**Hand-over after the customer visit: child's hand prosthesis, left, driven by the wrist**

The customer is a small orthopaedic workshop that supplies children's clinics. It wants a hand for four-year-olds who have a working wrist and part of the palm, but no fingers. Bending the wrist closes the hand and straightening it opens the hand. There is no motor or battery. It expects to sell 150 a year, each sized to one child. The clinic adds the socket and the strap.

**The first child, liner and socket included**
- Forearm 52 mm wide; wrist 50 mm wide.
- Back of the limb 19 mm above the wrist's bending axis, on forearm and hand alike.
- Stump 28 mm thick 20 mm ahead of the axis, ending 40 mm ahead.
- The wrist bends 30° each way and gives 2.2 N m at most.

**What the hand must do**
- Pinch with 5 N between thumb and index tips, and open at least 60 mm between them.
- Carry 0.5 kg.
- Take the child's weight in a fall: 178 N, 50 mm ahead of the axis or straight along the arm.
- Take a 30 N knock on the end of any finger, backward or sideways.
- Let a parent retune the grip without tools.

**Limits**
- At most 160 g without socket and strap.
- At most 90 mm wide, and reaching no more than 95 mm behind the axis, so that the elbow stays free.
- Daily wear with sweat, rain and sand. No lead. Nothing may press on or trap skin at the wrist. The clinic will judge it to ISO 22523.

**Cost**
Making one should cost no more than €400. The workshop has no budget for moulds, and one technician builds and repairs every hand at a bench.

---

Distances are from the wrist axis: x toward the fingertips, z out of the back of the hand.

**1. What the child's wrist has to pay for**

A 5 N pinch acts about 60 mm from the index knuckle and 45 mm from the thumb's base. That is 300 and 225 N mm, and 2.2 N m at the wrist must supply both, with friction and return springs. A fall puts 178 N × 50 mm = 8.9 N m on the wrist. This must go into solid stops, not through the drive.

**2. Cords rather than rods**

Five braided UHMWPE cords, 0.6 mm thick, run from the forearm frame over the wrist and through the palm to the fingertip pieces. Bending the wrist lengthens their path, and a spring in every joint opens the digit again. Rods would push as well as pull, but one to each digit means ten more pivots for one technician to fit, and a rod does not let a finger wrap round what it meets. Each cord works both joints of its digit.

**3. How high the cords cross**

The arch's crown is at z 27.5 and the palm's rear edge at about 27. At 30° the middle cord runs from (−18.6, 27.3) to (24.9, 16.1). It passes (27.3 × 43.5 − 18.6 × 11.2) / 44.9 = 21.8 mm from the axis, clear of the limb at 19 mm. With both edges 3.5 mm lower it would pass at 18.4 mm and cut into the wrist.

Higher costs torque. The pinch needs an estimated 43 N in the index cord and 48 N in the thumb's, with friction of 0.2. At the stop that is 43 × 21.5 + 48 × 19 + 130 for the other fingers' springs = 1.97 N m. Edges 5 mm higher would ask about 2.4 N m, more than the child has.

The same cord grows from 32.1 to 44.9 mm across the wrist, so 30° draws 12.8 mm.

**4. One pinch that meets, three fingers that curl**

The index closes by 62° and the thumb by 15.5°, and their tips meet on two flat pads. Both cords cross the base joint far below its pin (7.5 mm on the palm's side) and the end joint 3.3 mm below. The base therefore does the work and the end joint stays on its back stop. The other three cords leave the palm only 4.2 mm below the pins, so the same stroke curls those fingers into a hook for carrying.

**5. A hinge meant for knocks**

Every digit joint is a two-web tongue in a fork on a 2.5 mm stainless pin, with the spring between the webs and a bronze bush through all three.

The worst sideways knock is on the middle finger's tip, 68 mm from its knuckle: 30 × 68 / 6.15 = 332 N on one web. The eye there is 9.6 mm across, with a 4 mm bore and 2.65 mm webs, or 15 mm² net. It sees 22 MPa of the nylon's 48, about as much as the smaller eyes of the end joints.

Thumb, index, middle and ring share one pin, bush and spring. Only the little finger has a smaller set.

**6. A thin wrist that stops itself**

Running the nylon rails on to the pivot is the cheap way. But 6 mm of nylon, 11 mm high, would carry 89 N × 57 mm / 121 mm³ = 42 MPa in a fall, before any corner, and would widen each side by 4 mm. Instead a 2 mm stainless strip lies flush in each rail and alone reaches the pivot. In a fall the rail holds its tail with 160 N, which gives 160 × 9 / 6.45 = 223 MPa where it has narrowed to 4.4 mm. That is just over the 210 of soft 304, in which the tail could take a small set. The strips are therefore of cold-rolled 301 with a yield point of at least 500 MPa. The neck behind the eye sees 89 × 54 / 40.3 = 119 MPa, or about 240 if its 1 mm corner doubles that.

Each strip runs on as a nose into a closed slot in the palm, whose ends stop the wrist at 30°. Each nose presses with about 4,450 N mm / 14 mm = 318 N on 28 mm², or 11 MPa. A sheath closes the slot off from the skin and stays 4.5 mm from the rail's inner end.

The strip turns on a flanged phosphor bronze sleeve, which is lead-free. The sleeve's spigot passes through the palm's ear, so the M4 screw clamps metal only.

**7. Keys for tuning by hand**

Each cord winds on a 4 mm aluminium shank. The key is pulled out against its spring, turned and let go, and a fluted dog locks it in one of twelve places: π × 4.6 / 12 = 1.2 mm of cord a step.

Four keys serve five cords. A fifth would need a third row, 11 mm longer, and would bring the frame from 85 to 96 mm behind the axis, past the 95 mm allowed. Middle and ring share a key, since they curl alike.

**8. Nylon without moulds**

Frame, palm, ten finger pieces and the cover would need thirteen moulds. At €3,000 each, that is €260 a hand over a year's 150, before any part is made, and each child needs other sizes. They are laser-sintered in PA12, which also gives curved cord channels inside the walls. The process asks for three things:
- Channels are 1.8 mm wide, with ports of 4 mm or more along palm and spine to let the powder out.
- Seats for pins, bushes, sleeves and keys are printed 0.8 mm small, then drilled and reamed.
- Cords turn on saddles of 3 mm radius at the arch and at every digit joint.

**Making**
- Strips: laser-cut 301 sheet, cold-rolled to a yield point of at least 500 MPa, eye reamed, screw holes countersunk.
- Bushes and sleeves: turned phosphor bronze.
- Pins: turned 304, with a countersunk head and a hollow tail.
- Keys: turned and milled 6061-T6.
- Springs: coiled stainless wire.
- Bought: screws, nuts, washers, E-clips, beads and cord.
- Nylon, digit pins and the wrist's metal, except the nuts in the rails, are painted gold, with all fits masked.

**Assembly**
1. Rod out the channels, ream the seats, paint.
2. Put nuts and strips into the rails and screw them down.
3. Knot each cord in its key. Fit key springs, keys and clips.
4. Hold each joint spring between its webs and press the bush through. Rivet each digit together, then to the palm: middle and ring first, before the palm's other three springs go in, so that nothing covers the way to their pins.
5. Slide the palm over the strips' noses. Fit sleeves, screws, washers and lock nuts.
6. Thread the cords through, knot them behind their beads, take up slack, close the cover.

**Service**
- Stretch is taken up at the keys.
- A new cord needs the cover off and its key unclipped and drawn out, so that it can be knotted in the key on the bench.
- A worn joint means drilling out a riveted pin. At the finger knuckles, where no drill reaches the pin's flared tail, the first segment is cut away and replaced.

**Check against the brief**
- Fit to the limb: met by calculation, except at the stump's end. There are 52 mm between the palm's cheeks, and nearly 55 in the frame for the forearm's 52; the room runs on past 40 mm, and the seats lie at 19 mm. But the palm's roof falls to 16.5 mm at 37 mm, so the stump's end has to be measured, and the roof raised where it is too low. From the bare bridge to the roof it is about 33 mm, 20 mm ahead of the axis. The stump is 28 mm thick there, and 5 mm of play would waste about 14° of the wrist's 30°. A pad 5 mm thick, printed in one with the bridge, fills it: 33 − 5 = 28 mm.
- Wrist 30° each way, 2.2 N m: to be tested, for the friction and the torque of the cover over the cords. By calculation the wrist needs 1.97 N m with that play filled, which leaves 0.23 N m for this cover.
- Pinch 5 N: to be tested. The pieces give by an estimated 2 mm of cord, so the usual setting may reach only 4.3 N. One more step on the index and thumb keys should bring the rest.
- Opening 60 mm: met, about 79 mm between the open tips.
- Carrying 0.5 kg: met by calculation. Hung at the middle finger's end joint, 31 mm out, it asks about 4.9 × 31 / 4.2 = 36 N of a 450 N cord, or 0.8 N m of the wrist's 2.2. The full pinch can't be had as well: 1.97 + 0.8 = 2.77 N m.
- Fall, 178 N: not yet met, and to be tested. The strips hold, with at most about 240 MPa of their 500 at necks and tails; straight along the arm each carries 89 N, or 4 MPa at its neck. Behind the strips the rails bear about 25 MPa of the nylon's 48 in a fall on the hand; the other main sections have still to be worked out for both falls. Corners at the arch's feet and the palm's ears may yield and take a set. The nylon corners need larger radii or thicker walls, worked out to stay below 48 MPa, at some cost in mass and width. The hand is inspected after a fall and is not for climbing.
- Knock of 30 N: to be tested. Mean stresses are low, but a bore's edge sees two to three times the mean, or 44 to 66 MPa, and may yield locally at knuckles and end joints. This peak and the pressure on the back stops must be worked out, and the eyes or stops enlarged if they pass 48 MPa.
- Tuning without tools: met, though middle and ring cannot be tuned apart.
- Mass 160 g: to be weighed, with the cover over the cords and the stronger corners. The estimate of about 140 g without them, 2 g of it for the pad, leaves them only 20 g.
- Width 90 mm: met, about 81 mm from thumb to screw end.
- Reach behind the axis 95 mm: met, 85 mm.
- Daily wear, sweat, rain and sand: to be tested, with the cords' wear on their saddles. The metals are stainless steel, bronze and aluminium. The bare keys can corrode against their stainless clips and need anodising.
- No lead: met by the choice of alloys; the paint needs its certificate.
- Skin: not yet met. The cords clear the limb by about 2 mm at full bend and the stops are enclosed. But the gap under the bare cords closes from 8 mm as the wrist bends, and can trap a fingertip. A soft cover from arch to palm must keep fingers out; the torque it takes has to be measured. To be tested on the child, with ISO 22523.
- ISO 22523 as a whole: not yet shown; every piece has to be checked against it.
- Cost €400: not costed. Quotes and the one technician's hours, for 150 hands a year, must be added up before release. Printing without moulds, shared hinge parts and four keys serve it.

**Open points**

The model below still lacks:
- the stronger nylon corners
- the cover over the cords
- the keys' anodising

No hand goes to a child until all three are in.

design.py (build123d, millimetres) builds the pieces and their assembly, and ends with product, the parts list, where each made piece names the folder of its shop programs. Its other words: bodies: what moves as one, the first standing still; joins: how the copies of a body hold; joints: a tree, each at 0 in the pose drawn; after: joints that move first; holds_by: the pair that keeps a setting, or hand, or load; lifted: off the floor for this move; stops: copies that meet at the end of a range; couples: gears, screws, belts and cables; springs: their two ends; cables: drawn only; order: each copy with the way it comes from, and how far; show: about six seconds of the product at work; stands: false if it is held, hung or bolted down; set: formed after fitting; yearly: how many are made in a year; spec: the ratings, loads, sizes and flows of such a product; drives: what moves each axis; tools: tool points with their payload. Part 1 of 2:

FILE: design.py
"""Wrist-driven partial-hand prosthesis for a child's left hand.

Hand frame: origin in the middle of the wrist axis, x to the fingertips, y away from the thumb, z out of the back of the hand.
Digit frames: origin on a hinge pin, x along the digit, y along the pin, z out of the digit's back.
"""

import math
from bisect import bisect
from collections import namedtuple
from functools import cache
from itertools import accumulate

from build123d import *


# ---------------------------------------------------------------- wrist
WRIST_RANGE = 30  # each way from straight, to where the strips' noses meet the ends of their slots in the palm
STRIP_Y, STRIP_T, STRIP_L, STRIP_TAIL_W = 27.8, 2, 50, 4.4  # inner face, thickness, length behind the axis, width at the tail
STRIP_WIDTHS = [(0, 11), (-15, 11), (-22, 8.4), (-31, 8.4), (-39, STRIP_TAIL_W)]  # x, width
STRIP_SCREWS_X, STRIP_NECK_R = (-15, -30), 1
# A strip lies flush in a pocket of its own outline, with half the play of its screws, so that the pocket's walls take the stops' 8.9 N m:
# 250 N under the arch and 160 N at the tail, 35 apart. The rail behind the strip then bears 25 MPa of the nylon's 48
SEAT_PLAY = 0.1
RAIL_END, SEAT_END = -4.8, -7  # a rail's front end, outside and toward the skin, where the sheath comes no nearer than 4.5
NOSE_L, NOSE_ROOT_R, NOSE_TIP_R = 20, 4.8, 2  # a strip's nose: 178 N on the hand, 50 from the axis, press each on 28 mm2 with 320 N
# A sheath on the palm shuts each nose in on all sides, right up to the strip's round eye, so that no skin gets between the stops
SHEATH, SHEATH_Y, SHEATH_W, SHEATH_EDGE_R = [(2, 8.4), (12.5, 12.6)], 26.3, 6, 0.7  # x and half height at both ends; inner face; width
EYE_R = 6.8  # ends of strips and palm ears
SLEEVE_D, SLEEVE_PLAY, FLANGE_D, FLANGE_T, END_PLAY = 8, 0.05, 14, 1, 0.2
SPIGOT_D, SPIGOT_L, PRESS = 6, 2.5, 0.05  # the sleeve goes on through the ear, tight in it, so that the nut clamps metal only
WASHER_BORE, WASHER_D, WASHER_T = 4.3, 8, 0.5  # ISO 7092, sunk in the ear under the nut
EAR_T, SPOT_FACE_D = SPIGOT_L + WASHER_T, 10.5
FLANGE_Y = STRIP_Y - END_PLAY - FLANGE_T
SEAT_Y = STRIP_Y + STRIP_T
EAR_Y = SEAT_Y + END_PLAY
SLEEVE_L = EAR_Y + SPIGOT_L - FLANGE_Y
NUT_Y, NUT_POCKET, NUT_H = SEAT_Y + 2, 5.8, 1.8  # floor and width over flats of the pockets for DIN 439 M3 nuts, and the nuts' height
# Countersunk screws: thread, head across, head high, length, the clearance hole and 90 degree countersink that take them, and the hexagon socket, if any.
Screw = namedtuple("Screw", "d head high length hole sink socket", defaults=[0])
M3 = Screw(3, 6, 1.7, 6, 3.4, 6.4, 2)  # DIN 7991: a ball-ended driver reaches it past the other rail, leaning 10 degrees
M4 = Screw(4, 7.5, 2.2, 12, 4.2, 8.4)  # DIN 965: it is only held, and its nut is driven from outside
LEAD_IN = 0.3
BORE_STOCK = 0.8  # the nylon pieces' seats are sintered this much small (their functions' stock), more than they stray, then drilled and reamed

# ---------------------------------------------------------------- forearm frame
# The arch is the cords' stand-off: they leave from its crown, and its underside seats the forearm's back level with the hand's, clear below them at full grip.
ARCH_TOP, WRIST_BACK = 27.5, 19
# Shaped to the wearer's forearm. Sections: x, y from, y to, z from, z to, fullness (2 is an ellipse), height of the widest line.
FRAME_SKIN = [(-92, -34, 32, -24, 27.5, 2.1, 0), (-68, -34.5, 32.5, -24, 27, 2.2, 0), (-44, -34.5, 33.5, -24, 26, 2.7, 0),
              (-20, -34, 34, -24, ARCH_TOP, 2.6, 0), (4, -33.5, 33.5, -24, 31, 2.3, 0)]
FRAME_ROOM = [(-94, -29.5, 27.5, -20, 23.5, 2.1, 0), (-80, -28.5, 26.6, -20, 23.4, 2.1, 0), (-68, -28, 26.7, -20, 23, 2.2, 0), (-56, -27.8, 27.2, -20, 22.5, 2.5, 0),
              (-44, -27.8, 27.6, -20, 22, 2.8, 0), (-20, -27.9, 27.9, -20, WRIST_BACK, 3.4, 0), (-8, -28, 28, -20, 18.5, 3.1, 0), (6, -28, 28, -20, 18.5, 2.5, 0)]
# Half of the frame's rim, from the rear along the rail and up the arch, and one side window: x, y, z, and the height in the forearm's middle that the cut aims at.
FRAME_RIM = [(-85, 0, 27, 0), (-84.5, 12, 26, 0), (-81, 23, 21, -3), (-74, 31, 13, -10), (-62, 34, 4, -16), (-50, 34, -2.5, -18), (-38, 34, -5.5, -14),
             (-24, 34, -6.5, -16), (-12, 34, -6.5, -19), (-3, 34, -6, -16), (0, 34, 0, -4), (-3, 34, 6, 6), (-8, 33, 8, 8), (-11.5, 31, 15, 3), (-15, 25, 22, 0),
             (-18, 14, 25, 0), (-18.5, 0, 25.5, 0)]
FRAME_WINDOW = [(-55, 11.5, 26, 0), (-66, 12, 26, 0), (-70.5, 15.5, 25, 0), (-70.5, 23, 21, 0), (-67.5, 29, 16, 0), (-62, 33, 10.5, 0), (-53, 34, 6.5, 0),
                (-42, 34, 5.5, 2), (-30, 34, 5.5, 7), (-20, 34, 5.5, 10), (-15.5, 33, 8, 10), (-17, 32, 13.5, 8), (-20.5, 29, 19, 5), (-26, 23, 23, 2),
                (-31, 16, 25, 0), (-36, 12.5, 26, 0), (-44, 12.5, 26, 0)]
FRAME_EDGE_R = 1

# ---------------------------------------------------------------- tensioner
BLOCK_X, BLOCK_L, BLOCK_W, BLOCK_FOOT, BLOCK_TOP = -54.5, 23, 25, 21.6, 34
RAMP_L, RAMP_W, RAMP_FOOT, RAMP_TOP, RAMP_R = 8, 23.4, 24.8, 31, 9
BLOCK_NOSE_R, BLOCK_EDGE_R = 2.5, 0.6
CHAMBER_L, CHAMBER_TOP, CHAMBER_R = 19.6, 32.5, 1  # winding chamber; the spine's bending passes round its corners
COVER_W, COVER_T, COVER_PLAY = 21.6, 1.5, 0.25  # lid under the chamber
COVER_SCREW, BOSS_D, PILOT_D = Screw(2.2, 3.8, 1.1, 6.5, 2.4, 4.4), 4.4, 1.75  # ISO 7050 ST2.2 in its boss
KEY_PITCH, KEY_Z = 11, 28.5
PADDLE_W, PADDLE_T, PADDLE_L, PADDLE_BEVEL, PADDLE_CORNER = 7, 3.5, 10.5, 1, 0.8
COLLAR_D, COLLAR_T = 8, 1
# A key is locked by a fluted dog in a ribbed socket. It is pulled out against its spring, turned, and drops into the next of twelve places.
# From the block's side inward lie dog, pilot, drum, lug, spring and clip; pulled or locked, the pilot runs on the socket's ribs and the shank in the lug.
DOG_D, DOG_L, DOG_PLAY, FLUTES, FLUTE_D, FLUTE_CIRCLE = 7.2, 1.3, 0.15, 12, 1.5, 7.4
KEY_PILOT_D, KEY_WALL, KEY_PULL, KEY_CHAMFER = 5.8, 2.8, 1.6, 0.2  # the pilot, the wall that it ends with, and the pull until the clip meets the hood
# The shank is the drum, and runs on through the lug without a step, so that a pulled key opens no gap for the cord to drop into.
KEY_D, KEY_L, KEY_BORE, DRUM_L = 4, 12.35, 4.2, 3.2  # the drum has room for five turns side by side
# A key's drum: how far from the collar its cross hole lies; that hole and its mouth; the pocket that the knot sinks into, and its depth.
# The twin key's drum takes the middle and ring cords, tied together in one figure-eight knot that neither can draw through the hole
Drum = namedtuple("Drum", "at hole mouth knot deep")
SINGLE, TWIN = Drum(KEY_WALL + DRUM_L / 2, 0.9, 1.4, 1.7, 1.5), Drum(KEY_WALL + 1.3, 1.3, 1.8, 2.3, 2.2)
LUG_R, LUG_T, HOOD_LOW = 3.6, 1.2, 1  # the shank's bearing, and how far under the axis the hood over the spring reaches
KEY_SPRING_D, KEY_SPRING_WIRE, KEY_SPRING_COILS, KEY_SPRING_FREE, KEY_SPRING_L, KEY_SPRING_BORE = 5.1, 0.4, 2, 6.6, 3.8, 5.5  # 3 N locked, 4.4 N to free
CLIP_D, CLIP_OUTSIDE, CLIP_T = 2.3, 6, 0.6  # DIN 6799
CHAMBER_W = BLOCK_W - 2 * KEY_WALL
KEY_SPRING_SEAT = KEY_WALL + DRUM_L + LUG_T
GROOVE_END = KEY_SPRING_SEAT + KEY_SPRING_L + CLIP_T
GROOVE_W = CLIP_T + 0.05
KEYS = {"index": (-1, -1, 1), "thumb": (1, -1, 0), "little": (1, 1, 4), "middle": (-1, 1, 1)}  # row, side, place as set
DRUMS = {name: TWIN if name == "middle" else SINGLE for name in KEYS}

# ---------------------------------------------------------------- palm
# The back of the hand is highest at its rear edge, which carries the cords over the bent wrist.
PALM_SKIN = [(-2, -33.5, 33.5, -15, 29, 2, 1), (12, -34, 33.5, -13, 27, 2.25, 1), (26, -33.5, 33, -9, 25, 2.5, 2), (40, -31, 33, -6, 22.5, 2.7, 4),
             (51, -28, 32, -4, 21, 2.7, 5), (61, -28, 29, -1, 18.5, 2.7, 7), (70, -27, 25, 2, 15.5, 2.7, 8)]
PALM_ROOM = [(-4, -30.5, 30.5, -40, 18.5, 2.3, -1), (12, -30.5, 30.5, -40, WRIST_BACK, 2.2, -2), (26, -28, 29.5, -40, WRIST_BACK, 2.4, -3), (37, -26, 28, -40, 16.5, 2.5, -5),
             (44, -21, 24, -38, 8, 2.5, -9), (49, -13, 16, -34, -8, 2.5, -16)]  # takes the stump's socket
PALM_REAR = [(1.5, -36), (2.5, -31), (7, -26), (11, -20), (13, -11), (13.5, 0), (13, 11), (10, 21), (6, 27), (2, 31), (0.5, 36)]
# Knuckles and the scallops between them: x, y, and how far the wall falls back at the top.
PALM_FRONT = [(44, -35, 0), (53, -28.5, 0), (58.5, -25.5, 0), (60.5, -22.5, 0), (59, -19, 3), (57, -15.5, 5), (60, -12, 5), (65.5, -10, 2), (68, -7, 0), (66, -4, 2),
              (62, -1.5, 4), (60, 2, 4), (62.5, 5, 4), (66, 7, 2), (67.5, 10, 0), (64.5, 13, 1), (58.5, 16.5, 3), (55, 20.5, 4), (56.5, 23.5, 4), (59, 27, 0),
              (56.5, 30, 0), (51, 32.5, 0), (45, 38, 0)]
KNUCKLE_R, PALM_EDGE_R = 1.5, 0.8
# Ball of the thumb, in level sections: z, x from, x to, y from, y to, fullness.
THUMB_BALL = [(-23, 17, 27, -38.5, -28.5, 2.3), (-15, 15, 27.5, -39.5, -27.5, 2.3), (-7, 12, 28, -39, -25.5, 2.2), (0, 10.5, 29, -38.5, -23, 2),
              (7, 11, 31, -36.5, -20, 2), (12, 14, 32, -32.5, -18, 2), (16, 19, 31, -24, -16, 2)]
THUMB_BLEND = 6
NICKS, NICK_R = [(49, -28.3, 9.8), (15.8, -37, -13.5)], 1.2  # small hollows behind the index knuckle and the thumb's
# Bridge under the stump, which presses on it to close the hand; its cheeks hold the slots of the wrist's stops
BRIDGE_SKIN = [(9, -32.5, 32.7, 24, -19, 5, 0), (22, -32.3, 32.6, 24, -17, 4.8, 0), (37, -30, 31, 24, -11.5, 3.2, 0)]
BRIDGE_ROOM = [(8, -26, 26, 20, -15.5, 2.8, 0), (22, -26, 26.5, 20, -13.5, 2.8, 0), (38, -24, 27, 20, -7.5, 2.6, 0)]
BRIDGE_REAR, BRIDGE_FRONT = 11, [(24.5, -34), (25, -24), (29.5, -12), (34, 2), (33.5, 16), (27, 34)]
BRIDGE_CHEEK, BRIDGE_EDGE_R = [(36, -25), (36, -5), (29, 13)], 1  # y, z: the cheeks end inside the palm's walls
# A pad on the bridge fills the play under the stump, which is 28 thick 20 ahead of the axis: x and z of its top at both ends; width; height with its foot in the bridge
BRIDGE_PAD, PAD_W, PAD_H, PAD_EDGE_R = [(14, -10.2), (26, -7.8)], 32, 6, 1.5

# ---------------------------------------------------------------- digits
JOINT_RANGE = 70  # from the shoulders on the back to the bevels on the palm side
POSED_BEND = 15
# The two sizes of hinge. pin: its length; gap: the spring's room between the tongue's two webs; coil: the spring's mean radius;
# arbor: across the bush that is pressed through webs and coil; knuckle, eye: the tongue's radius on the palm and on an end segment.
Size = namedtuple("Size", "pin gap web wire turns coil arbor knuckle eye")
LARGE, SMALL = Size(13.8, 3.5, 2.65, 0.45, 6, 2.5, 4, 4.8, 3.5), Size(11.5, 2.4, 2.4, 0.35, 5, 2.25, 3.5, 4.8, 3.2)
# How far under the pins a digit's cord leaves the palm, enters the first segment and crosses the next joint. Index and thumb have over twice the lever
# at the base, which keeps their tips on their back stops in a pinch; the other fingers have short levers, and curl to a fist on the same stroke
Drops = namedtuple("Drops", "palm base joint")
PINCHING, CURLING = Drops(7.5, 6.3, 3.3), Drops(4.2, 4, 3.3)
KNUCKLE_HEADING, KNUCKLE_PITCH = -2.5, 16.7
KNUCKLE_LINE = Pos(64, -7.7, 10.5) * Rot(Z=KNUCKLE_HEADING)  # the middle and ring pins lie in line, tail to tail
# at: base pin; turn: heading, droop and roll; first, middle, tip: lengths of the phalanges; back: height over the pins;
# bends: the fixed bends of middle phalanx and tip, from the line of the first; posed: how far each joint is bent.
Digit = namedtuple("Digit", "at turn width height back first middle tip bends size drops posed")
FINGER_BENDS = (11, 30)
THUMB_BENDS = (19, 10)  # its tip turns back, and is long enough to meet the index's
DIGITS = {
    "index": Digit((55.5, -23.5, 9), (-9.5, 10, 0), 14, 14.5, 5.5, 25.5, 25, 16, FINGER_BENDS, LARGE, PINCHING, (0, POSED_BEND)),
    "middle": Digit(KNUCKLE_LINE.position, (KNUCKLE_HEADING, 10, 0), 13.5, 13.5, 5.5, 31, 25.5, 15.5, FINGER_BENDS, LARGE, CURLING, (0, 0)),
    "ring": Digit((KNUCKLE_LINE * Pos(Y=KNUCKLE_PITCH)).position, (KNUCKLE_HEADING, 12.5, 0), 13.5, 13.5, 5.5, 23, 23, 12, FINGER_BENDS, LARGE, CURLING, (0, POSED_BEND)),
    "little": Digit((56, 26.7, 4.2), (4, 8, 0), 10.5, 11.5, 5.5, 20, 19, 10, FINGER_BENDS, SMALL, CURLING, (0, 0)),
    "thumb": Digit((22, -34, -18.5), (22, 0, 171), 13.5, 14, 5.5, 21.5, 20, 13.5, THUMB_BENDS, LARGE, PINCHING, (JOINT_RANGE, POSED_BEND)),
}
FINGERS = ("index", "middle", "ring", "little")
# The pinch: with their bases closed so far and their end joints straight, index and thumb lie on each other with a flat pad at the very tip.
# The pads face the way in which the two tips close on each other (heading and rise), and run out this far from the index tip's axis
PINCH, PAD_FACING, PAD_OFF = {"index": 62, "thumb": 15.5}, (8, 18), 0.4
MIDDLE_TAPER = ((-0.3, 0.96), (0.25, 0.94), (0.65, 0.83), (1.04, 0.73))  # share of a middle phalanx's length, share of the digit's size
TIP_SHAPE = ((-0.2, 0.28), (0.2, 0.31), (0.8, 0.2), (1, 0))  # share of the tip's length, radius as a share of the digit's width
TIP_SET_IN, TIP_DROP = 1.5, 0.6
# A first segment is waisted, and swells to both forks: wider than its pins, fuller in section, and higher at the knuckle, where its shoulder stands over the large eye.
WAIST, BARREL_FULL, FORK_FULL, FORK_SWELL, KNUCKLE_RISE = 0.2, 2.5, 3.2, 0.25, 1.05
RELIEF_R, RELIEF_Y = 0.52, 0.39  # flats on an end segment's sides, ahead of the lobes: radius and place, as shares of the digit's width
KNUCKLE_LEAN = 30  # slope of the shoulder on which a knuckle stops
PIN_D, PIN_TIGHT, PIN_FREE = 2.5, 2.45, 2.6  # a pin, and its reamed holes in fork and arbor
# A pin is a semi-tubular rivet: its head lies in the countersink of one cheek, and its hollow tail is flared into that of the other.
PIN_HEAD, PIN_SINK, PIN_DIMPLE = 3.3, 0.55, 1.6  # across head and flare, the depth of their cones under the pin's ends, and the dimple for the punch
PIN_BORE, PIN_BORE_L = 1.7, 1.1  # the tail's hollow
PIN_SIDE = {"index": -1, "middle": -1, "ring": 1, "little": 1, "thumb": 1}  # the side from which a pin is driven
FITTING = (("middle", "ring"), ("index", "little", "thumb"))  # in this order no digit or spring covers the way of the next one's pin
LOBE_R, LOBE_PLAY, FORK_EDGE_R, SEAM, POCKET_W = 3.2, 0.4, 0.5, 0.5, 19
ANVIL_W, ANVIL_T = 4.4, 4.5  # room beyond a pin's tail, where it faces the palm, for the jaw that flares it
TONGUE_PLAY, ARBOR_CHAMFER, ARBOR_PRESS = 0.3, 0.2, 0.02  # room round a tongue in its fork; an arbor's lead-in, and its light press, which spares the eye
ROOT_TOPS, ROOT_DEEP, ROOT_R = [(-5.5, 4.2), (3.4, 6.3)], 5.4, 2.2  # a tongue's root rises (x, z) through its knuckle to a blunt stop at the digit's back
COIL_GAP, COIL_ROOM, TONGUE_LEG, FORK_LEG, SEAT_H = 0.02, 0.75, 4, 7, 1.6  # return spring, its pocket and the seats of its legs
PRELOAD = 52  # degrees: 3.6 N mm against 2 of the heaviest finger; a closed joint brings the wire to 1020 MPa, under half its strength

# ---------------------------------------------------------------- cords
CORD_D, CHANNEL_D, CORD_PITCH = 0.6, 1.8, 3  # braided UHMWPE line, 450 N
# Wherever a cord turns at a mouth it lies on a saddle, and the channel bends on past the cord's steepest lead: 55 N press there with 28 MPa
SADDLE_R, MOUTH_SLOPE, RUN_OUT = 3, 42, 1.5
WAY_R, LAY_R = SADDLE_R + CHANNEL_D / 2, SADDLE_R + CORD_D / 2  # the middles of channel and cord round a saddle
WINDOWS, END_WINDOW = (2, 1), 2.8  # room for the cord in the bevels of a first segment and of an end segment
STOP_D, STOP_L, STOP_BORE, STOP_AT, STOP_SLOPE, KNOT_L = 3, 2, 0.7, 9, 10, 2.5  # bead and knot in the end segment
CORD_Y = {name: (k - 2) * CORD_PITCH for k, name in enumerate(("thumb", *FINGERS))}
CHAMBER_Y = {"thumb": -8.3, "index": -5.4, "middle": 2.8, "ring": 5.5, "little": 8.3}  # where the channels leave the chamber
CORD_BROW, SPINE_DIP, SPINE_SLOPE = (-19.8, ARCH_TOP), (-28, 24.15), 1.5  # x, z of the cords on the arch's saddle and under the one before it; their fall to it
# Ways through the palm's roof, from a groove in the top of the rear edge toward each digit
PALM_WAYS = {
    "thumb": [(9.3, -20, 22.8), (12, -21.1, 23.4), (17, -22.9, 18.8), (23.3, -28.5, 11), (25.7, -31.7, 2)],
    "index": [(12, -9.1, 26.1), (14.8, -9.5, 26.8), (20.3, -10.8, 23.6), (32, -14.5, 18.5), (42, -20, 11.8)],
    "middle": [(12.4, -3.6, 26.6), (15.2, -3.8, 27.3), (20.8, -4, 24.2), (35, -4.5, 20.3), (48, -6.6, 15)],
    "ring": [(12.4, 1.9, 26.6), (15.2, 2.1, 27.3), (20.8, 3.6, 24.2), (35, 8, 20), (48, 9.5, 14.8)],
    "little": [(12.2, 7.3, 26.2), (15, 7.7, 26.9), (20.5, 10.5, 23.6), (32, 18, 18), (42, 23.5, 11.5)],
}
# Ports open every channel toward the limb, so that the powder is blasted and rodded out of short bores; the cord lies on the bridges between them
PORT_W, PORT_L, PORT_PITCH, PORT_COUNT, PORT_DEEP, PORT_OVER = 4, 6, 12.5, 3, 20, 0.3  # the last: how far a port reaches past the channel's middle
# One port crosses the spine's five channels at their bend, where it has widened into the arch. Its neck, which every grip bends, is left whole
SPINE_PORT_X, SPINE_PORT_L, SPINE_PORT_TOP = -29, 17, 23.9
# For each channel of the palm: how far along it the first port lies, and the point in the palm's room that its ports face.
PALM_PORTS = {"thumb": (12.5, (32, -18, -3)), "index": (15.5, (26, -8, -2)), "middle": (17.5, (26, -3, -8)), "ring": (18, (26, 5, -8)), "little": (17.5, (26, 11, -4))}
KNUCKLE_SLOPE = 42  # at which the finger cords come down to their knuckles
CORD_SLACK = {"thumb": (4.5, -14.5, 23.5), "index": (-0.5, -9.5, 26)}  # bights of the two slack cords

GOLD = "#c9a23c paint"
SIDES = (-1, 1)
ON_BASE, ON_TOP = (Align.CENTER, Align.CENTER, Align.MIN), (Align.CENTER, Align.CENTER, Align.MAX)
HAND = Pos(0, 0, 25)


# ================================================================ helpers
def tan(degrees):
    return math.tan(math.radians(degrees))


def drill_point(d):
    return d / 2 / tan(59)


def oval(x, y0, y1, z0, z1, n=2.3, mid=None):
    """A rounded section across X that starts at z0; n is its fullness and mid the height of its widest line."""
    mid = (z0 + z1) / 2 if mid is None else mid
    fine = []
    for k in range(721):
        s, c = math.sin(k * math.pi / 360), -math.cos(k * math.pi / 360)
        r = (abs(s) ** n + abs(c) ** n) ** (-1 / n)
        fine.append(Vector(x, (y0 + y1) / 2 + (y1 - y0) / 2 * r * s, mid + r * c * (z1 - mid if c > 0 else mid - z0)))
    return fine


def sections(rows, count=16):
    """One smooth face for each row, to be lofted."""
    faces = []
    for row in rows:
        fine = oval(*row)
        run = [0, *accumulate((b - a).length for a, b in zip(fine, fine[1:]))]
        spots = [(bisect(run, s := run[-1] * k / count) - 1, s) for k in range(count)]
        points = [fine[i] + (fine[i + 1] - fine[i]) * ((s - run[i]) / (run[i + 1] - run[i])) for i, s in spots]
        faces.append(Face(Wire([Edge.make_spline(points, periodic=True, parameters=list(range(count + 1)))])))
    return faces


def trim_face(points):
    """A closed band through points on the frame's skin that cuts the wall toward the forearm's axis."""
    run = [0, *accumulate(math.dist(a[:3], b[:3]) for a, b in zip(points, points[1:] + points[:1]))]
    inner, outer = (Edge.make_spline([(x, y * k, aim + (z - aim) * k) for x, y, z, aim in points], periodic=True, parameters=run) for k in (0.7, 1.15))
    return Face.make_surface_from_curves(inner, outer)


def channel(path):
    """The room that a cord runs in."""
    with BuildPart() as room:
        with BuildSketch(Plane(path @ 0, z_dir=path % 0)):
            Circle(CHANNEL_D / 2)
        sweep(path=path)
    return room.part


def outward(side, x, y, z=0):
    """A plane at y from the middle on that side of the hand, its normal pointing out."""
    return Plane((x, side * y, z), x_dir=(1, 0, 0), z_dir=(0, side, 0))


def first_place(name):
    heading, droop, roll = DIGITS[name].turn
    return Pos(DIGITS[name].at) * Rot(Z=heading) * Rot(Y=droop) * Rot(X=roll)


def base_place(name):
    """The palm's tongue for that digit."""
    return first_place(name) * Rot(Y=-DIGITS[name].posed[0])


def end_place(name):
    return first_place(name) * Pos(DIGITS[name].first, 0, 0) * Rot(Y=DIGITS[name].posed[1])


def key_place(name):
    row, side, place = KEYS[name]
    return outward(side, BLOCK_X + row * KEY_PITCH / 2, BLOCK_W / 2, KEY_Z).location * Rot(Z=side * place * 360 / FLUTES)


def spot(place, x=0, y=0, z=0):
    return (place * Pos(x, y, z)).position


def way(place, x=0, y=0, z=0):
    return spot(place, x, y, z) - place.position


def pinch_place(name):
    """The end segment of index or thumb in the pinch."""
    return base_place(name) * Rot(Y=PINCH[name]) * Pos(DIGITS[name].first, 0, 0)


def phalanx_z(name, x):
    """The middle of an end segment's section."""
    d = DIGITS[name]
    return d.back - 0.48 * d.height - x * tan(d.bends[0])


def tip_place(name):
    """A fingertip's root on its end segment, with x along the tip."""
    root = DIGITS[name].middle - TIP_SET_IN
    return Pos(root, 0, phalanx_z(name, root) - TIP_DROP) * Rot(Y=DIGITS[name].bends[1])


def pad_place(name):
    """The face on which the pinch closes, on that end segment, with x from the thumb into the index."""
    end = spot(pinch_place("index") * tip_place("index"), DIGITS["index"].tip, 0, -PAD_OFF)
    return pinch_place(name).inverse() * Pos(end) * Rot(Z=PAD_FACING[0]) * Rot(Y=-PAD_FACING[1])


def tongue_width(size):
    return size.gap + 2 * size.web


def tongue_radius(size, lean):
    return size.knuckle if lean else size.eye


# A saddle in a digit's or channel's own XZ plane; side: 1 if the cord passes over it, -1 if under it.
Saddle = namedtuple("Saddle", "centre side")


def sloped(slope):
    return Vector(1, 0, 0).rotate(Axis.Y, -slope)


def saddle_at(x, z, side):
    """The saddle that holds a level cord at x, z."""
    return Saddle(Vector(x, 0, z - side * LAY_R), side)


def on_saddle(saddle, slope, radius=WAY_R):
    return saddle.centre + sloped(slope + 90) * saddle.side * radius


def set_back(drop, side):
    """How far from its pin a saddle lies, so that the bevel leaves all of it that the cord uses."""
    lip = on_saddle(saddle_at(0, -drop, side), MOUTH_SLOPE if side > 0 else -5, SADDLE_R)
    return -lip.Z * tan(JOINT_RANGE / 2) - lip.X


def slope_between(a, b, radius=WAY_R):
    span = b.centre - a.centre
    return math.degrees(math.atan2(span.Z, span.X) + math.asin((b.side - a.side) * radius / span.length))


def way_over(saddles, start, end, before=RUN_OUT, after=RUN_OUT):
    """A channel's middle: in at the slope start, round each saddle, and out at the slope end."""
    slopes = [start, *(slope_between(a, b) for a, b in zip(saddles, saddles[1:])), end]
    edges, last = [], on_saddle(saddles[0], start) - sloped(start) * before
    for saddle, a, b in zip(saddles, slopes, slopes[1:]):
        arc = Edge.make_three_point_arc(*(on_saddle(saddle, slope) for slope in (a, (a + b) / 2, b)))
        edges, last = [*edges, Edge.make_line(last, arc @ 0), arc], arc @ 1
    return Wire([*edges, Edge.make_line(last, last + sloped(end) * after)])


def digit_saddles(name):
    """The palm's saddle, the first segment's two and the end segment's, each in its own frame."""
    d = DIGITS[name]
    (palm, base, joint), palm_side, base_side = d.drops, -1 if name in FINGERS else 1, -1 if d.drops == PINCHING else 1
    return (saddle_at(-set_back(palm, palm_side), -palm, palm_side), saddle_at(WINDOWS[0] + set_back(base, base_side), -base, base_side),
            saddle_at(d.first - WINDOWS[1] - set_back(joint, 1), -joint, 1), saddle_at(set_back(joint, 1), -joint, 1))


def spine_place(name):
    """The upright plane of a channel in the spine, with its origin under the brow."""
    run = CORD_BROW[0] - BLOCK_X - CHAMBER_L / 2
    return Pos(CORD_BROW[0], CORD_Y[name], 0) * Rot(Z=math.degrees(math.atan2(CORD_Y[name] - CHAMBER_Y[name], run)))


def spine_path(name):
    saddles = [saddle_at(SPINE_DIP[0] - CORD_BROW[0], SPINE_DIP[1], -1), saddle_at(0, CORD_BROW[1], 1)]
    return spine_place(name) * way_over(saddles, -SPINE_SLOPE, -MOUTH_SLOPE / 2, before=SPINE_DIP[0] - BLOCK_X - CHAMBER_L / 2 + 0.5)


def roof_path(name):
    """Through the palm's roof, and round the saddle at its digit."""
    slopes = (-KNUCKLE_SLOPE, 0) if name in FINGERS else (0, -MOUTH_SLOPE)
    _, arc, out = (base_place(name) * way_over(digit_saddles(name)[:1], *slopes, after=2.5)).order_edges()
    a, b, c = map(Vector, PALM_WAYS[name][:3])
    start = (b - a).normalized() * 4 - (c - b).normalized()
    return Wire([Edge.make_spline([*PALM_WAYS[name], arc @ 0], [start.normalized(), arc % 0], scale=False), arc, out])


def roof_ports(name):
    """The floor of each port on that channel, with x along the cord and its normal toward the palm's room."""
    path, (first, target) = roof_path(name), PALM_PORTS[name]
    floors = []
    for k in range(PORT_COUNT):
        share = (first + k * PORT_PITCH) / path.length
        ahead, out = path % share, Vector(target) - path @ share
        floors.append(Plane(path @ share, ahead, out - ahead * out.dot(ahead)).offset(-PORT_OVER))
    return floors


def first_path(name):
    _, near, far, _ = digit_saddles(name)
    return way_over([near, far], MOUTH_SLOPE if near.side > 0 else 0, -MOUTH_SLOPE)


def end_path(name):
    saddle = digit_saddles(name)[-1]
    return way_over([saddle], MOUTH_SLOPE, -STOP_SLOPE, after=STOP_AT - saddle.centre.X)


def nose_flank():
    """Both ends of the upper flank of a strip's nose."""
    out = Vector(0, 1).rotate(Axis.Z, -math.degrees(math.asin((NOSE_ROOT_R - NOSE_TIP_R) / NOSE_L)))
    return out * NOSE_ROOT_R, Vector(NOSE_L, 0) + out * NOSE_TIP_R


@cache
def strip_blade():
    """A strip's outline from nose to tail, without its eye."""
    root, tip = nose_flank()
    upper = [(tip.X, tip.Y), (root.X, root.Y), *((x, width / 2) for x, width in STRIP_WIDTHS), (STRIP_TAIL_W / 2 - STRIP_L, STRIP_TAIL_W / 2)]
    lower = [(x, -y) for x, y in upper[::-1]]
    with BuildSketch() as blade:
        with BuildLine():
            Polyline(upper)
            ThreePointArc(upper[-1], (-STRIP_L, 0), lower[0])
            Polyline(lower)
            ThreePointArc(lower[-1], (NOSE_L + NOSE_TIP_R, 0), upper[0])
        make_face()
    return blade.sketch


# ================================================================ the hinge that all digits share
@cache
def fork_end(lean):
    """What is taken from the end of a first segment (lying toward +x) to leave shoulder, lobe and the bevel on the palm side."""
    with BuildPart() as cut:
        with BuildSketch(Plane.XZ) as side:
            Polygon((0, 0), (12 * tan(lean), 12), (-12, 12), (-12, -14), (14 * tan(JOINT_RANGE / 2), -14), align=None)
            Circle(LOBE_R, mode=Mode.SUBTRACT)
            fillet(side.vertices().sort_by_distance((0, 0, 0))[:2], FORK_EDGE_R)
        extrude(amount=10, both=True)
    return cut.part


@cache
def fork_slot(size, lean, window, stock):
    """The slot between the lobes, with its window for the cord, the seat of the spring's leg and the pin's hole."""
    with BuildPart() as cut:
        with BuildSketch(Plane.XZ):
            Circle(tongue_radius(size, lean) + TONGUE_PLAY)
            Polygon((-1, 0), (-1, -14), (window + 14 * tan(JOINT_RANGE / 2), -14), (window, 0), align=None)
        extrude(amount=(tongue_width(size) + SEAM) / 2, both=True)
        with Locations((0, 0, size.coil + size.wire / 2)):
            Box(FORK_LEG + 1, size.gap, SEAT_H, align=(Align.MIN, Align.CENTER, Align.MAX))
        Cylinder((PIN_TIGHT - stock) / 2, 20, rotation=(90, 0, 0))
    return cut.part


@cache
def tongue_cut(size, lean, reach, stock):
    """What is taken from the palm or an end segment (lying toward -x) to leave a tongue of two webs, its two stops and the spring's room."""
    wedge, width = tan(JOINT_RANGE / 2), tongue_width(size)
    with BuildPart() as cut:
        with BuildSketch(Plane.XZ):
            Polygon((0, 0), (-reach * wedge, -reach), (14, -reach), (14, 12), (12 * tan(lean), 12), align=None)
        extrude(amount=POCKET_W / 2, both=True)
        with BuildPart(mode=Mode.SUBTRACT) as webs:
            with GridLocations(0, size.gap + size.web, 1, 2):
                Cylinder(tongue_radius(size, lean), size.web, rotation=(90, 0, 180))
            rims = webs.edges().filter_by(GeomType.CIRCLE).sort_by(Axis.Y)
            chamfer([rims[0], rims[-1]], LEAD_IN)
        for side in (1, -1):  # room for the fork's lobes
            with BuildSketch(Plane.XZ.offset(side * width / 2)):
                Circle(LOBE_R + LOBE_PLAY)
                Polygon((-SEAM, 0), (1, 0), (1 + 12 * tan(lean), 12), (12 * tan(lean) - SEAM, 12), align=None)
            extrude(amount=side * (POCKET_W - width) / 2)
        with BuildSketch(Plane.XZ):
            Circle(size.coil + COIL_ROOM)
            with Locations((0, size.coil + size.wire / 2)):
                Rectangle(TONGUE_LEG + 1, SEAT_H, align=Align.MAX)
        extrude(amount=size.gap / 2, both=True)
        Cylinder((size.arbor - ARBOR_PRESS - stock) / 2, width + 1, rotation=(90, 0, 0))
    return cut.part


# ================================================================ sintered pieces
def make_frame(stock=0):
    front = BLOCK_X + BLOCK_L / 2
    with BuildPart() as frame:
        # arched shell, trimmed to rear loop, rails, spine and front arch
        loft(sections(FRAME_SKIN, 40))
        loft(sections(FRAME_ROOM, 40), mode=Mode.SUBTRACT)
        split(bisect_by=trim_face(FRAME_RIM + [(x, -y, z, aim) for x, y, z, aim in FRAME_RIM[-2:0:-1]]), keep=Keep.TOP)
        split(bisect_by=trim_face(FRAME_WINDOW), keep=Keep.BOTTOM)
        split(bisect_by=trim_face([(x, -y, z, aim) for x, y, z, aim in FRAME_WINDOW]), keep=Keep.TOP)
        fillet(frame.edges().filter_by(lambda edge: edge.length > 20), FRAME_EDGE_R)

        # tensioner block, and the ramp that blends it into the spine
        with BuildPart() as block:
            with Locations((BLOCK_X, 0, BLOCK_FOOT)):
                Box(BLOCK_L, BLOCK_W, BLOCK_TOP - BLOCK_FOOT, align=ON_BASE)
            fillet(block.edges().filter_by(Axis.Y).group_by(Axis.Z)[-1].sort_by(Axis.X)[-1], BLOCK_NOSE_R)
            rear_edge = block.edges().filter_by(Axis.Y).group_by(Axis.X)[0].sort_by(Axis.Z)[-1]
            fillet([*block.faces().filter_by(Axis.Y).edges(), rear_edge], BLOCK_EDGE_R)
        with BuildSketch(Plane.XZ):
            with BuildLine():
                sides = Polyline((front - 0.2, RAMP_TOP), (front - 0.2, RAMP_FOOT - 1), (front + RAMP_L, RAMP_FOOT - 1), (front + RAMP_L, RAMP_FOOT))
                RadiusArc(sides @ 1, sides @ 0, RAMP_R)
            make_face()
        extrude(amount=RAMP_W / 2, both=True)

        # winding chamber, open below, with a hood over each spring, a lug for each shank and a boss for the cover's screw
        seat = BLOCK_W / 2 - KEY_SPRING_SEAT
        with BuildPart(mode=Mode.SUBTRACT):
            with BuildSketch(Plane((BLOCK_X, 0, BLOCK_FOOT - 1))):
                RectangleRounded(CHAMBER_L, CHAMBER_W, CHAMBER_R)
            extrude(amount=CHAMBER_TOP - BLOCK_FOOT + 1)
            with BuildSketch(Plane((BLOCK_X, 0, BLOCK_FOOT - 1))):
                RectangleRounded(CHAMBER_L, COVER_W, CHAMBER_R)
            extrude(amount=COVER_T + 1)
            for side in SIDES:
                across = Plane((BLOCK_X, -side * seat, KEY_Z), (1, 0, 0), (0, -1, 0))
                with BuildSketch(across):
                    with Locations((0, -HOOD_LOW)):
                        Rectangle(BLOCK_L, 10, align=(Align.CENTER, Align.MIN))
                    with GridLocations(KEY_PITCH, 0, 2, 1):
                        Circle(LUG_R)
                extrude(amount=side * LUG_T, mode=Mode.SUBTRACT)
                with BuildSketch(across):
                    with Locations((0, -HOOD_LOW)):
                        Rectangle(BLOCK_L, 10, align=(Align.CENTER, Align.MIN))
                        with GridLocations(KEY_PITCH, 0, 2, 1):
                            SlotCenterToCenter(2 * HOOD_LOW, KEY_SPRING_BORE, rotation=90, mode=Mode.SUBTRACT)
                extrude(amount=side * (KEY_PULL - KEY_SPRING_L), mode=Mode.SUBTRACT)
            with Locations((BLOCK_X, 0, BLOCK_FOOT + COVER_T)):
                Cylinder(BOSS_D / 2, 12, align=ON_BASE, mode=Mode.SUBTRACT)
                Cylinder(PILOT_D / 2, 7, align=ON_BASE)

        # for each key a ribbed socket through the wall and a bore through the lug
        with BuildSketch(*[Plane(key_place(name)) for name in KEYS]):
            Circle(DOG_D / 2 + DOG_PLAY)
            with PolarLocations(FLUTE_CIRCLE / 2, FLUTES):
                Circle(FLUTE_D / 2 - DOG_PLAY, mode=Mode.SUBTRACT)
        extrude(amount=-KEY_WALL, mode=Mode.SUBTRACT)
        with Locations((BLOCK_X - KEY_PITCH / 2, 0, KEY_Z), (BLOCK_X + KEY_PITCH / 2, 0, KEY_Z)):
            Cylinder((KEY_BORE - stock) / 2, BLOCK_W + 2, rotation=(90, 0, 0), mode=Mode.SUBTRACT)

        # the cords' channels, and the port under them that lets the powder out
        add([channel(spine_path(name)) for name in DIGITS], mode=Mode.SUBTRACT)
        with BuildSketch(Plane((SPINE_PORT_X, 0, SPINE_PORT_TOP))):
            SlotOverall(SPINE_PORT_L, PORT_W, rotation=90)
        extrude(amount=-6, mode=Mode.SUBTRACT)

        # rail ends round the palm's ears, pockets of the strips, screw holes and nut pockets
        Cylinder(EYE_R + SEAM, 80, rotation=(90, 0, 0), mode=Mode.SUBTRACT)
        for x, across in ((RAIL_END, 80), (SEAT_END, 2 * SEAT_Y)):
            with Locations((x, 0, 0)):
                Box(10, across, 24, align=(Align.MIN, Align.CENTER, Align.CENTER), mode=Mode.SUBTRACT)
        with BuildSketch(Plane.XZ):
            add(strip_blade())
            offset(amount=SEAT_PLAY, kind=Kind.INTERSECTION)
        extrude(amount=SEAT_Y, both=True, mode=Mode.SUBTRACT)
        with Locations([(x, 0, 0) for x in STRIP_SCREWS_X]):
            Cylinder(M3.hole / 2, 80, rotation=(90, 0, 0), mode=Mode.SUBTRACT)
        with BuildSketch(*[outward(side, x, NUT_Y) for side in (1, -1) for x in STRIP_SCREWS_X]):
            RegularPolygon(NUT_POCKET / 2, 6, major_radius=False)
        extrude(amount=6, mode=Mode.SUBTRACT)
    return frame.part


def make_cover():
    # closes the winding chamber toward the forearm
    with BuildPart() as cover:
        with BuildSketch():
            RectangleRounded(CHAMBER_L - 2 * COVER_PLAY, COVER_W - 2 * COVER_PLAY, 1)
        extrude(amount=-COVER_T)
        chamfer(cover.edges().group_by(Axis.Z)[-1], 0.3)
        CounterSinkHole(COVER_SCREW.hole / 2, COVER_SCREW.sink / 2, counter_sink_angle=90)
    return cover.part

def make_palm(stock=0):
    with BuildPart() as palm:
        # back of the hand, with knuckles and scallops
        loft(sections(PALM_SKIN, 40))
        for z, share in ((-14, 0), (6, 0), (26, 1)):
            with BuildSketch(Plane.XY.offset(z)):
                with BuildLine():
                    add(Edge.make_spline([(x - share * back, y) for x, y, back in PALM_FRONT], parameters=list(range(len(PALM_FRONT)))))
                    Polyline(PALM_FRONT[-1][:2], (80, 38), (80, -35), PALM_FRONT[0][:2])
                make_face()
        loft(mode=Mode.SUBTRACT)
        fillet(palm.edges().filter_by(lambda edge: edge.bounding_box().min.X > 40), KNUCKLE_R)

        # ball of the thumb
        loft([Plane.ZX * face for face in sections(THUMB_BALL)])
        fillet(palm.edges(Select.NEW), THUMB_BLEND)

        # hollow for the socket, open to the palm side and toward the wrist
        solid = palm.part
        room = loft(sections(PALM_ROOM, 40), mode=Mode.SUBTRACT)
        with BuildSketch():
            with BuildLine():
                rear = Spline(PALM_REAR)
                Polyline(rear @ 1, (-10, 36), (-10, -36), rear @ 0)
            make_face()
        opening = extrude(amount=30, both=True, mode=Mode.SUBTRACT)
        fillet(new_edges(solid, room, opening, combined=palm.part), PALM_EDGE_R)

        # bridge under the stump, whose cheeks run back to the pivots as the sheaths of the stops
        with BuildPart() as bridge:
            loft(sections(BRIDGE_SKIN, 40))
            loft(sections(BRIDGE_ROOM, 40), mode=Mode.SUBTRACT)
            with BuildSketch():
                with BuildLine():
                    front = Spline(BRIDGE_FRONT)
                    Polyline(front @ 1, (BRIDGE_REAR, 34), (BRIDGE_REAR, -34), front @ 0)
                make_face()
            ring, plan = bridge.part, extrude(amount=30, both=True, mode=Mode.INTERSECT)
            fillet(new_edges(ring, plan, combined=bridge.part), BRIDGE_EDGE_R)
            with BuildPart() as sheaths:
                with BuildSketch(outward(1, 0, SHEATH_Y), outward(-1, 0, SHEATH_Y)):
                    Polygon(*[(x, -z) for x, z in SHEATH], *SHEATH[::-1], align=None)
                extrude(amount=SHEATH_W)
                fillet(sheaths.edges() - sheaths.edges().group_by(Axis.X)[-1], SHEATH_EDGE_R)
                Cylinder(EYE_R + SEAM, 2 * EAR_Y, rotation=(90, 0, 0), mode=Mode.SUBTRACT)
            with BuildSketch(Plane.YZ):
                Polygon(*BRIDGE_CHEEK, *[(-y, z) for y, z in BRIDGE_CHEEK[::-1]], align=None)
            extrude(amount=40, mode=Mode.INTERSECT)

        # pad on the bridge
        with BuildPart() as pad:
            with BuildSketch(Plane.XZ.offset(-PAD_W / 2)):
                Polygon(*[(x, top - PAD_H) for x, top in BRIDGE_PAD], *BRIDGE_PAD[::-1], align=None)
            extrude(amount=PAD_W)
            fillet(pad.faces().sort_by(Axis.Z)[-1].edges(), PAD_EDGE_R)

        # wrist ears, spot-faced for nuts and washers
        with BuildPart() as ears:
            with BuildSketch(outward(1, 0, EAR_Y), outward(-1, 0, EAR_Y)):
                Circle(EYE_R)
            extrude(amount=EAR_T)
            fillet(ears.edges().filter_by(GeomType.CIRCLE), 0.6)
        with BuildPart(mode=Mode.SUBTRACT):
            Cylinder((SPIGOT_D - PRESS - stock) / 2, 80, rotation=(90, 0, 0))
            for y, across in ((EAR_Y + EAR_T, SPOT_FACE_D), (EAR_Y + SPIGOT_L, WASHER_D + SEAM)):
                with BuildSketch(outward(1, 0, y), outward(-1, 0, y)):
                    Circle(across / 2)
                extrude(amount=5)

        # slots in which the strips' noses swing from stop to stop
        root, tip = (corner.rotate(Axis.Z, WRIST_RANGE) for corner in nose_flank())
        corner = tip + (tip - root).normalized() * NOSE_TIP_R
        with BuildSketch(outward(1, 0, EAR_Y), outward(-1, 0, EAR_Y)) as slot:
            with BuildLine():
                Polyline(corner, root, (root.X, -root.Y), (corner.X, -corner.Y))
                ThreePointArc((corner.X, -corner.Y), (corner.length, 0), corner)
            make_face()
            fillet(slot.vertices().group_by(Axis.X)[-1], NOSE_TIP_R - SEAM)
        extrude(amount=-STRIP_T - SEAM, mode=Mode.SUBTRACT)

        # a tongue for each digit, on a root that carries its stop
        with BuildPart():
            for name, d in DIGITS.items():
                for x, top in ROOT_TOPS:
                    with BuildSketch(Plane(base_place(name) * Plane.YZ.offset(x).location)):
                        with Locations((0, top)):
                            RectangleRounded(tongue_width(d.size) + SEAM, top + ROOT_DEEP, ROOT_R, align=(Align.CENTER, Align.MAX))
                loft()
                with Locations(base_place(name)):
                    Cylinder(d.size.knuckle + 0.1, tongue_width(d.size) + SEAM / 2, rotation=(90, 0, 0))
        add([base_place(name) * tongue_cut(d.size, KNUCKLE_LEAN, 20 if name in FINGERS else 12, stock) for name, d in DIGITS.items()], mode=Mode.SUBTRACT)

        # the cords' channels, and the ports that let the powder out of them
        add([channel(roof_path(name)) for name in DIGITS], mode=Mode.SUBTRACT)
        with BuildSketch(*[floor for name in DIGITS for floor in roof_ports(name)]):
            SlotOverall(PORT_L, PORT_W)
        extrude(amount=PORT_DEEP, mode=Mode.SUBTRACT)

        # notches for the riveting jaw; between middle and ring finger a blade does its work, backed by the pin that is set first
        with Locations([base_place(name) * Pos(0, -PIN_SIDE[name] * (DIGITS[name].size.pin + ANVIL_T) / 2, ANVIL_W / 2) for name in ("index", "little")]):
            Box(ANVIL_W, ANVIL_T, 14, align=ON_TOP, mode=Mode.SUBTRACT)
        with Locations(NICKS):
            Sphere(NICK_R, rotation=(90, 0, 0), mode=Mode.SUBTRACT)
    return palm.part


def first_segment(name, stock):
    """A barrel with a fork at either end and the cord's channel between them."""
    d = DIGITS[name]
    waist, fork, belly = d.width / 2 - WAIST, d.size.pin / 2 + FORK_SWELL, d.back - d.height
    rows = [*[(x, -fork, fork, belly + WAIST, d.back + KNUCKLE_RISE, FORK_FULL, 0) for x in (-4, 0)],
            (0.35 * d.first, -waist, waist, belly, d.back, BARREL_FULL),
            (0.65 * d.first, -waist, waist, belly + 2 * WAIST, d.back - WAIST, BARREL_FULL),
            *[(d.first + x, -fork, fork, belly + WAIST, d.back, FORK_FULL, -0.5) for x in (0, 4)]]
    with BuildPart() as segment:
        loft(sections(rows))
        far_end = Pos(d.first, 0, 0) * Rot(Z=180)
        add([fork_end(KNUCKLE_LEAN), far_end * fork_end(0)], mode=Mode.SUBTRACT)
        fillet(segment.edges(Select.NEW), FORK_EDGE_R)
        add([fork_slot(d.size, KNUCKLE_LEAN, WINDOWS[0], stock), far_end * fork_slot(d.size, 0, WINDOWS[1], stock)], mode=Mode.SUBTRACT)
        add(channel(first_path(name)), mode=Mode.SUBTRACT)
        with Locations([outward(side, x, d.size.pin / 2 - PIN_SINK - PIN_D / 2) for side in SIDES for x in (0, d.first)]):  # countersinks for heads and flares
            Cone(0, PIN_D, PIN_D, align=ON_BASE, mode=Mode.SUBTRACT)
    return segment.part


def end_segment(name, stock):
    """Middle phalanx and fingertip in one, with a tongue behind and the pocket of the cord's stop below."""
    d = DIGITS[name]

    def row(x, size):
        z = phalanx_z(name, x)
        return x, -size * d.width / 2, size * d.width / 2, z - size * d.height / 2, z + size * d.height / 2

    with BuildPart() as segment:
        loft(sections([row(share * d.middle, size) for share, size in MIDDLE_TAPER]))
        fillet(segment.faces().sort_by(Axis.X)[-1].edges(), d.width * 0.2)
        with BuildPart(mode=Mode.PRIVATE) as tip:
            with BuildSketch():
                with BuildLine():
                    side = Spline([(x * d.tip, r * d.width) for x, r in TIP_SHAPE], tangents=((1, 0.1), (0, -1)))
                    Polyline(side @ 1, ((side @ 0).X, 0), side @ 0)
                make_face()
            revolve(axis=Axis.X)
        with Locations(tip_place(name)):
            add(tip.part)
        if name in PINCH:
            with Locations(pad_place(name)):
                Box(4, 10, 20, align=(Align.MAX if name == "index" else Align.MIN, Align.CENTER, Align.CENTER), mode=Mode.SUBTRACT)
        with Locations(Rot(Z=180)):
            add(tongue_cut(d.size, 0, 16, stock), mode=Mode.SUBTRACT)
        for side in SIDES:
            with BuildSketch(Plane.XZ.offset(side * RELIEF_Y * d.width)):
                with Locations((0, LOBE_R + 2 * LOBE_PLAY)):
                    SlotOverall(20, 2 * RELIEF_R * d.width, rotation=90, align=(Align.MAX, Align.CENTER))
            extrude(amount=side * 3, mode=Mode.SUBTRACT)
        add(channel(end_path(name)), mode=Mode.SUBTRACT)
        Box(END_WINDOW, d.size.gap, d.height, align=(Align.MIN, Align.CENTER, Align.MAX), mode=Mode.SUBTRACT)
        with BuildSketch(Plane.YZ.offset(STOP_AT)):
            with Locations((0, -d.drops.joint - 5)):
                SlotCenterToCenter(10, STOP_D + 0.4, rotation=90)
        extrude(amount=STOP_L + KNOT_L, mode=Mode.SUBTRACT)
    return segment.part


def make_index_first(stock=0):
    return first_segment("index", stock)


def make_index_end(stock=0):
    return end_segment("index", stock)


def make_middle_first(stock=0):
    return first_segment("middle", stock)


def make_middle_end(stock=0):
    return end_segment("middle", stock)


def make_ring_first(stock=0):
    return first_segment("ring", stock)


def make_ring_end(stock=0):
    return end_segment("ring", stock)


def make_little_first(stock=0):
    return first_segment("little", stock)


def make_little_end(stock=0):
    return end_segment("little", stock)


def make_thumb_first(stock=0):
    return first_segment("thumb", stock)


def make_thumb_end(stock=0):
    return end_segment("thumb", stock)


# ================================================================ metal pieces
def make_strip():
    """Carries the wrist pivot, and stops it with its nose; z = 0 is its inner face."""
    with BuildPart() as strip:
        with BuildSketch() as outline:
            add(strip_blade())
            Circle(EYE_R)
            fillet(outline.vertices().filter_by_position(Axis.X, -EYE_R, EYE_R), STRIP_NECK_R)
            Circle(SLEEVE_D / 2, mode=Mode.SUBTRACT)
        extrude(amount=STRIP_T)
        with Locations([Plane((x, 0, 0), z_dir=(0, 0, -1)) for x in STRIP_SCREWS_X]):
            CounterSinkHole(M3.hole / 2, M3.sink / 2, counter_sink_angle=90)
    return strip.part


def make_sleeve():
    """Plain bearing of the wrist; z = 0 is the flange's free face."""
    with BuildPart() as sleeve:
        Cylinder(FLANGE_D / 2, FLANGE_T, align=ON_BASE)
        chamfer(sleeve.edges().sort_by(Axis.Z)[0], LEAD_IN)
        for across, length in ((SLEEVE_D - SLEEVE_PLAY, SLEEVE_L - SPIGOT_L), (SPIGOT_D, SLEEVE_L)):
            Cylinder(across / 2, length, align=ON_BASE)
            chamfer(sleeve.edges().sort_by(Axis.Z)[-1], LEAD_IN)
        with Locations(Plane((0, 0, 0), z_dir=(0, 0, -1))):
            CounterSinkHole(M4.hole / 2, M4.sink / 2, counter_sink_angle=90)
    return sleeve.part


def key_steps():
    """Dog, pilot and shank: across, and length from the collar."""
    return [(DOG_D, DOG_L), (KEY_PILOT_D, KEY_WALL), (KEY_D, KEY_L)]


def tension_key(drum):
    """Winds up a cord; z = 0 is the face of the collar that seats on the block."""
    with BuildPart() as key:
        for across, length in key_steps():
            with BuildSketch():
                Circle(across / 2)
            extrude(amount=-length)
            chamfer(key.edges().sort_by(Axis.Z)[0], KEY_CHAMFER)
        with BuildSketch():
            with PolarLocations(FLUTE_CIRCLE / 2, FLUTES):
                Circle(FLUTE_D / 2)
        extrude(amount=-DOG_L, mode=Mode.SUBTRACT)
        Cylinder(COLLAR_D / 2, COLLAR_T, align=ON_BASE)
        with BuildSketch(Plane.XY.offset(COLLAR_T)) as paddle:
            Rectangle(PADDLE_W, PADDLE_T)
            chamfer(paddle.vertices(), PADDLE_CORNER)
        extrude(amount=PADDLE_L)
        chamfer(key.edges().group_by(Axis.Z)[-1], PADDLE_BEVEL)
        with BuildSketch(Plane.XY.offset(-GROOVE_END)):  # groove to DIN 6799
            Circle(KEY_D)
            Circle(CLIP_D / 2, mode=Mode.SUBTRACT)
        extrude(amount=GROOVE_W, mode=Mode.SUBTRACT)
        with Locations(outward(1, 0, KEY_D / 2, -drum.at)):
            CounterSinkHole(drum.hole / 2, drum.mouth / 2, depth=KEY_D, counter_sink_angle=90)
        with Locations(outward(-1, 0, 0, -drum.at).offset(KEY_D / 2 - drum.deep)):  # the knot's pocket ends in the drill's point
            Cylinder(drum.knot / 2, KEY_D, align=ON_BASE, mode=Mode.SUBTRACT)
            Cone(0, drum.knot / 2, drill_point(drum.knot), align=ON_TOP, mode=Mode.SUBTRACT)
    return key.part


def make_key():
    return tension_key(SINGLE)


def make_twin_key():
    return tension_key(TWIN)


def make_key_spring():
    # presses on the clip and so holds the dog in its socket
    with BuildPart() as spring:
        Cylinder(KEY_SPRING_D / 2, KEY_SPRING_L, align=ON_BASE)
        Hole(KEY_SPRING_D / 2 - KEY_SPRING_WIRE)
    return spring.part


def pin_body(tail, floor):
    """A pin with its head's face at z = 0; tail is its outline from the shank to the bore, and floor the z at which the bore ends."""
    land = PIN_SINK - (PIN_HEAD - PIN_D) / 2
    with BuildPart() as pin:
        with BuildSketch(Plane.XZ):
            Polygon((0, -PIN_DIMPLE / 2), (PIN_DIMPLE / 2, 0), (PIN_HEAD / 2, 0), (PIN_HEAD / 2, -land), (PIN_D / 2, -PIN_SINK),
                    *tail, (PIN_BORE / 2, floor), (0, floor + drill_point(PIN_BORE)), align=None)
        revolve()
    return pin.part


def digit_pin(size):
    """As set, with its tail flared."""
    neck, spread = PIN_SINK - size.pin, (PIN_HEAD - PIN_D) / 2
    return pin_body([(PIN_D / 2, neck), (PIN_HEAD / 2, neck - spread), (PIN_BORE / 2 + PIN_SINK, -size.pin), (PIN_BORE / 2, neck)], PIN_BORE_L - size.pin)


def make_pin():
    return digit_pin(LARGE)


def make_short_pin():
    return digit_pin(SMALL)


def arbor(size):
    # the bush of a hinge: it holds the spring in the tongue before the fork goes on, and spreads the pin's load over both webs
    with BuildPart() as bush:
        with BuildSketch():
            Circle(size.arbor / 2)
        extrude(amount=-tongue_width(size))
        chamfer(bush.edges().filter_by(GeomType.CIRCLE), ARBOR_CHAMFER)
        Hole(PIN_FREE / 2)
    return bush.part


def make_arbor():
    return arbor(LARGE)


def make_short_arbor():
    return arbor(SMALL)


def spring_line(size, posed):
    """Middle of a return spring's wire on a tongue whose joint is bent by posed: leg, coil and leg."""
    pitch = size.wire + COIL_GAP
    seat = Plane((0, (size.wire - size.gap) / 2 + 0.05, 0), x_dir=(0, 0, 1), z_dir=(0, 1, 0))
    coil = seat * Edge.make_helix(pitch, pitch * (size.turns + posed / 360), size.coil)
    return [Edge.make_line(coil @ 0 - Vector(TONGUE_LEG, 0, 0), coil @ 0), coil, Edge.make_line(coil @ 1, coil @ 1 + way(Rot(Y=posed), FORK_LEG))]


def return_spring(size, posed):
    # a torsion spring, which winds tighter as the digit closes
    path = Wire(spring_line(size, posed))
    with BuildPart() as spring:
        with BuildSketch(Plane(path @ 0, z_dir=path % 0)):
            Circle(size.wire / 2)
        sweep(path=path)
    return spring.part


def make_spring_straight():
    return return_spring(LARGE, 0)


def make_spring_bent():
    return return_spring(LARGE, POSED_BEND)


def make_spring_folded():
    return return_spring(LARGE, JOINT_RANGE)


def make_spring_small():
    return return_spring(SMALL, 0)


# ================================================================ standard parts
def countersunk_screw(size):
    """With a hexagon socket or a cross recess, the top of its head at z = 0."""
    d, head, high, length = size[:4]
    with BuildPart() as screw:
        with BuildSketch(Plane.XZ):
            Polygon((0, 0), (0, -length), (d * 0.4, -length), (d / 2, d * 0.1 - length), (d / 2, -high), (head / 2, (head - d) / 2 - high), (head / 2, 0), align=None)
        revolve()
        if size.socket:
            with BuildSketch():
                RegularPolygon(size.socket / 2, 6, major_radius=False)
            extrude(amount=-d * 0.4, mode=Mode.SUBTRACT)
        else:
            for plane in (Plane.XZ, Plane.YZ):
                with BuildSketch(plane):
                    Polygon((d * 0.5, 0), (-d * 0.5, 0), (-d * 0.15, -d * 0.45), (d * 0.15, -d * 0.45), align=None)
                extrude(amount=d * 0.11, both=True, mode=Mode.SUBTRACT)
    return screw.part


def nut(d, flats, height, crown=0):
    """A hexagon nut; crown is the height of a lock nut's collar."""
    with BuildPart() as part:
        with BuildSketch():
            RegularPolygon(flats / 2, 6, major_radius=False)
        extrude(amount=height)
        with BuildSketch(Plane.XZ):
            Polygon((0, 0), (flats / 2 - 0.05, 0), (flats / 2 + 0.9, 0.6), (flats / 2 + 0.9, height - 0.6), (flats / 2 - 0.05, height), (0, height), align=None)
        revolve(mode=Mode.INTERSECT)
        if crown:
            Cylinder(flats / 2 - 0.2, height + crown, align=ON_BASE)
            fillet(part.edges().sort_by(Axis.Z)[-1], 0.7)
        Hole(d / 2)
    return part.part


def washer(bore, outside, thickness):
    with BuildPart() as part:
        Cylinder(outside / 2, thickness, align=ON_BASE)
        Hole(bore / 2)
    return part.part


def make_clip():
    # an open ring without its three teeth
    with BuildPart() as clip:
        with BuildSketch():
            Circle(CLIP_OUTSIDE / 2)
            Circle(CLIP_D / 2, mode=Mode.SUBTRACT)
            Polygon((0, -0.95), (3, -1.05), (3, 1.05), (0, 0.95), align=None, mode=Mode.SUBTRACT)
        extrude(amount=CLIP_T)
    return clip.part


def make_cord_stop():
    # a bead that keeps the cord's knot out of the channel
    with BuildPart() as stop:
        Cylinder(STOP_D / 2, STOP_L, align=ON_BASE)
        fillet(stop.edges().filter_by(GeomType.CIRCLE), 0.2)
        Hole(STOP_BORE / 2)
    return stop.part


# ================================================================ hinges and cords
# tongue, fork: their frames, with the fork toward +x; head: the frame of the pin's head; on_tongue, on_fork: their bodies; pin, spring, arbor: the copies in it.
Hinge = namedtuple("Hinge", "name digit size tongue fork head posed on_tongue on_fork pin spring arbor")
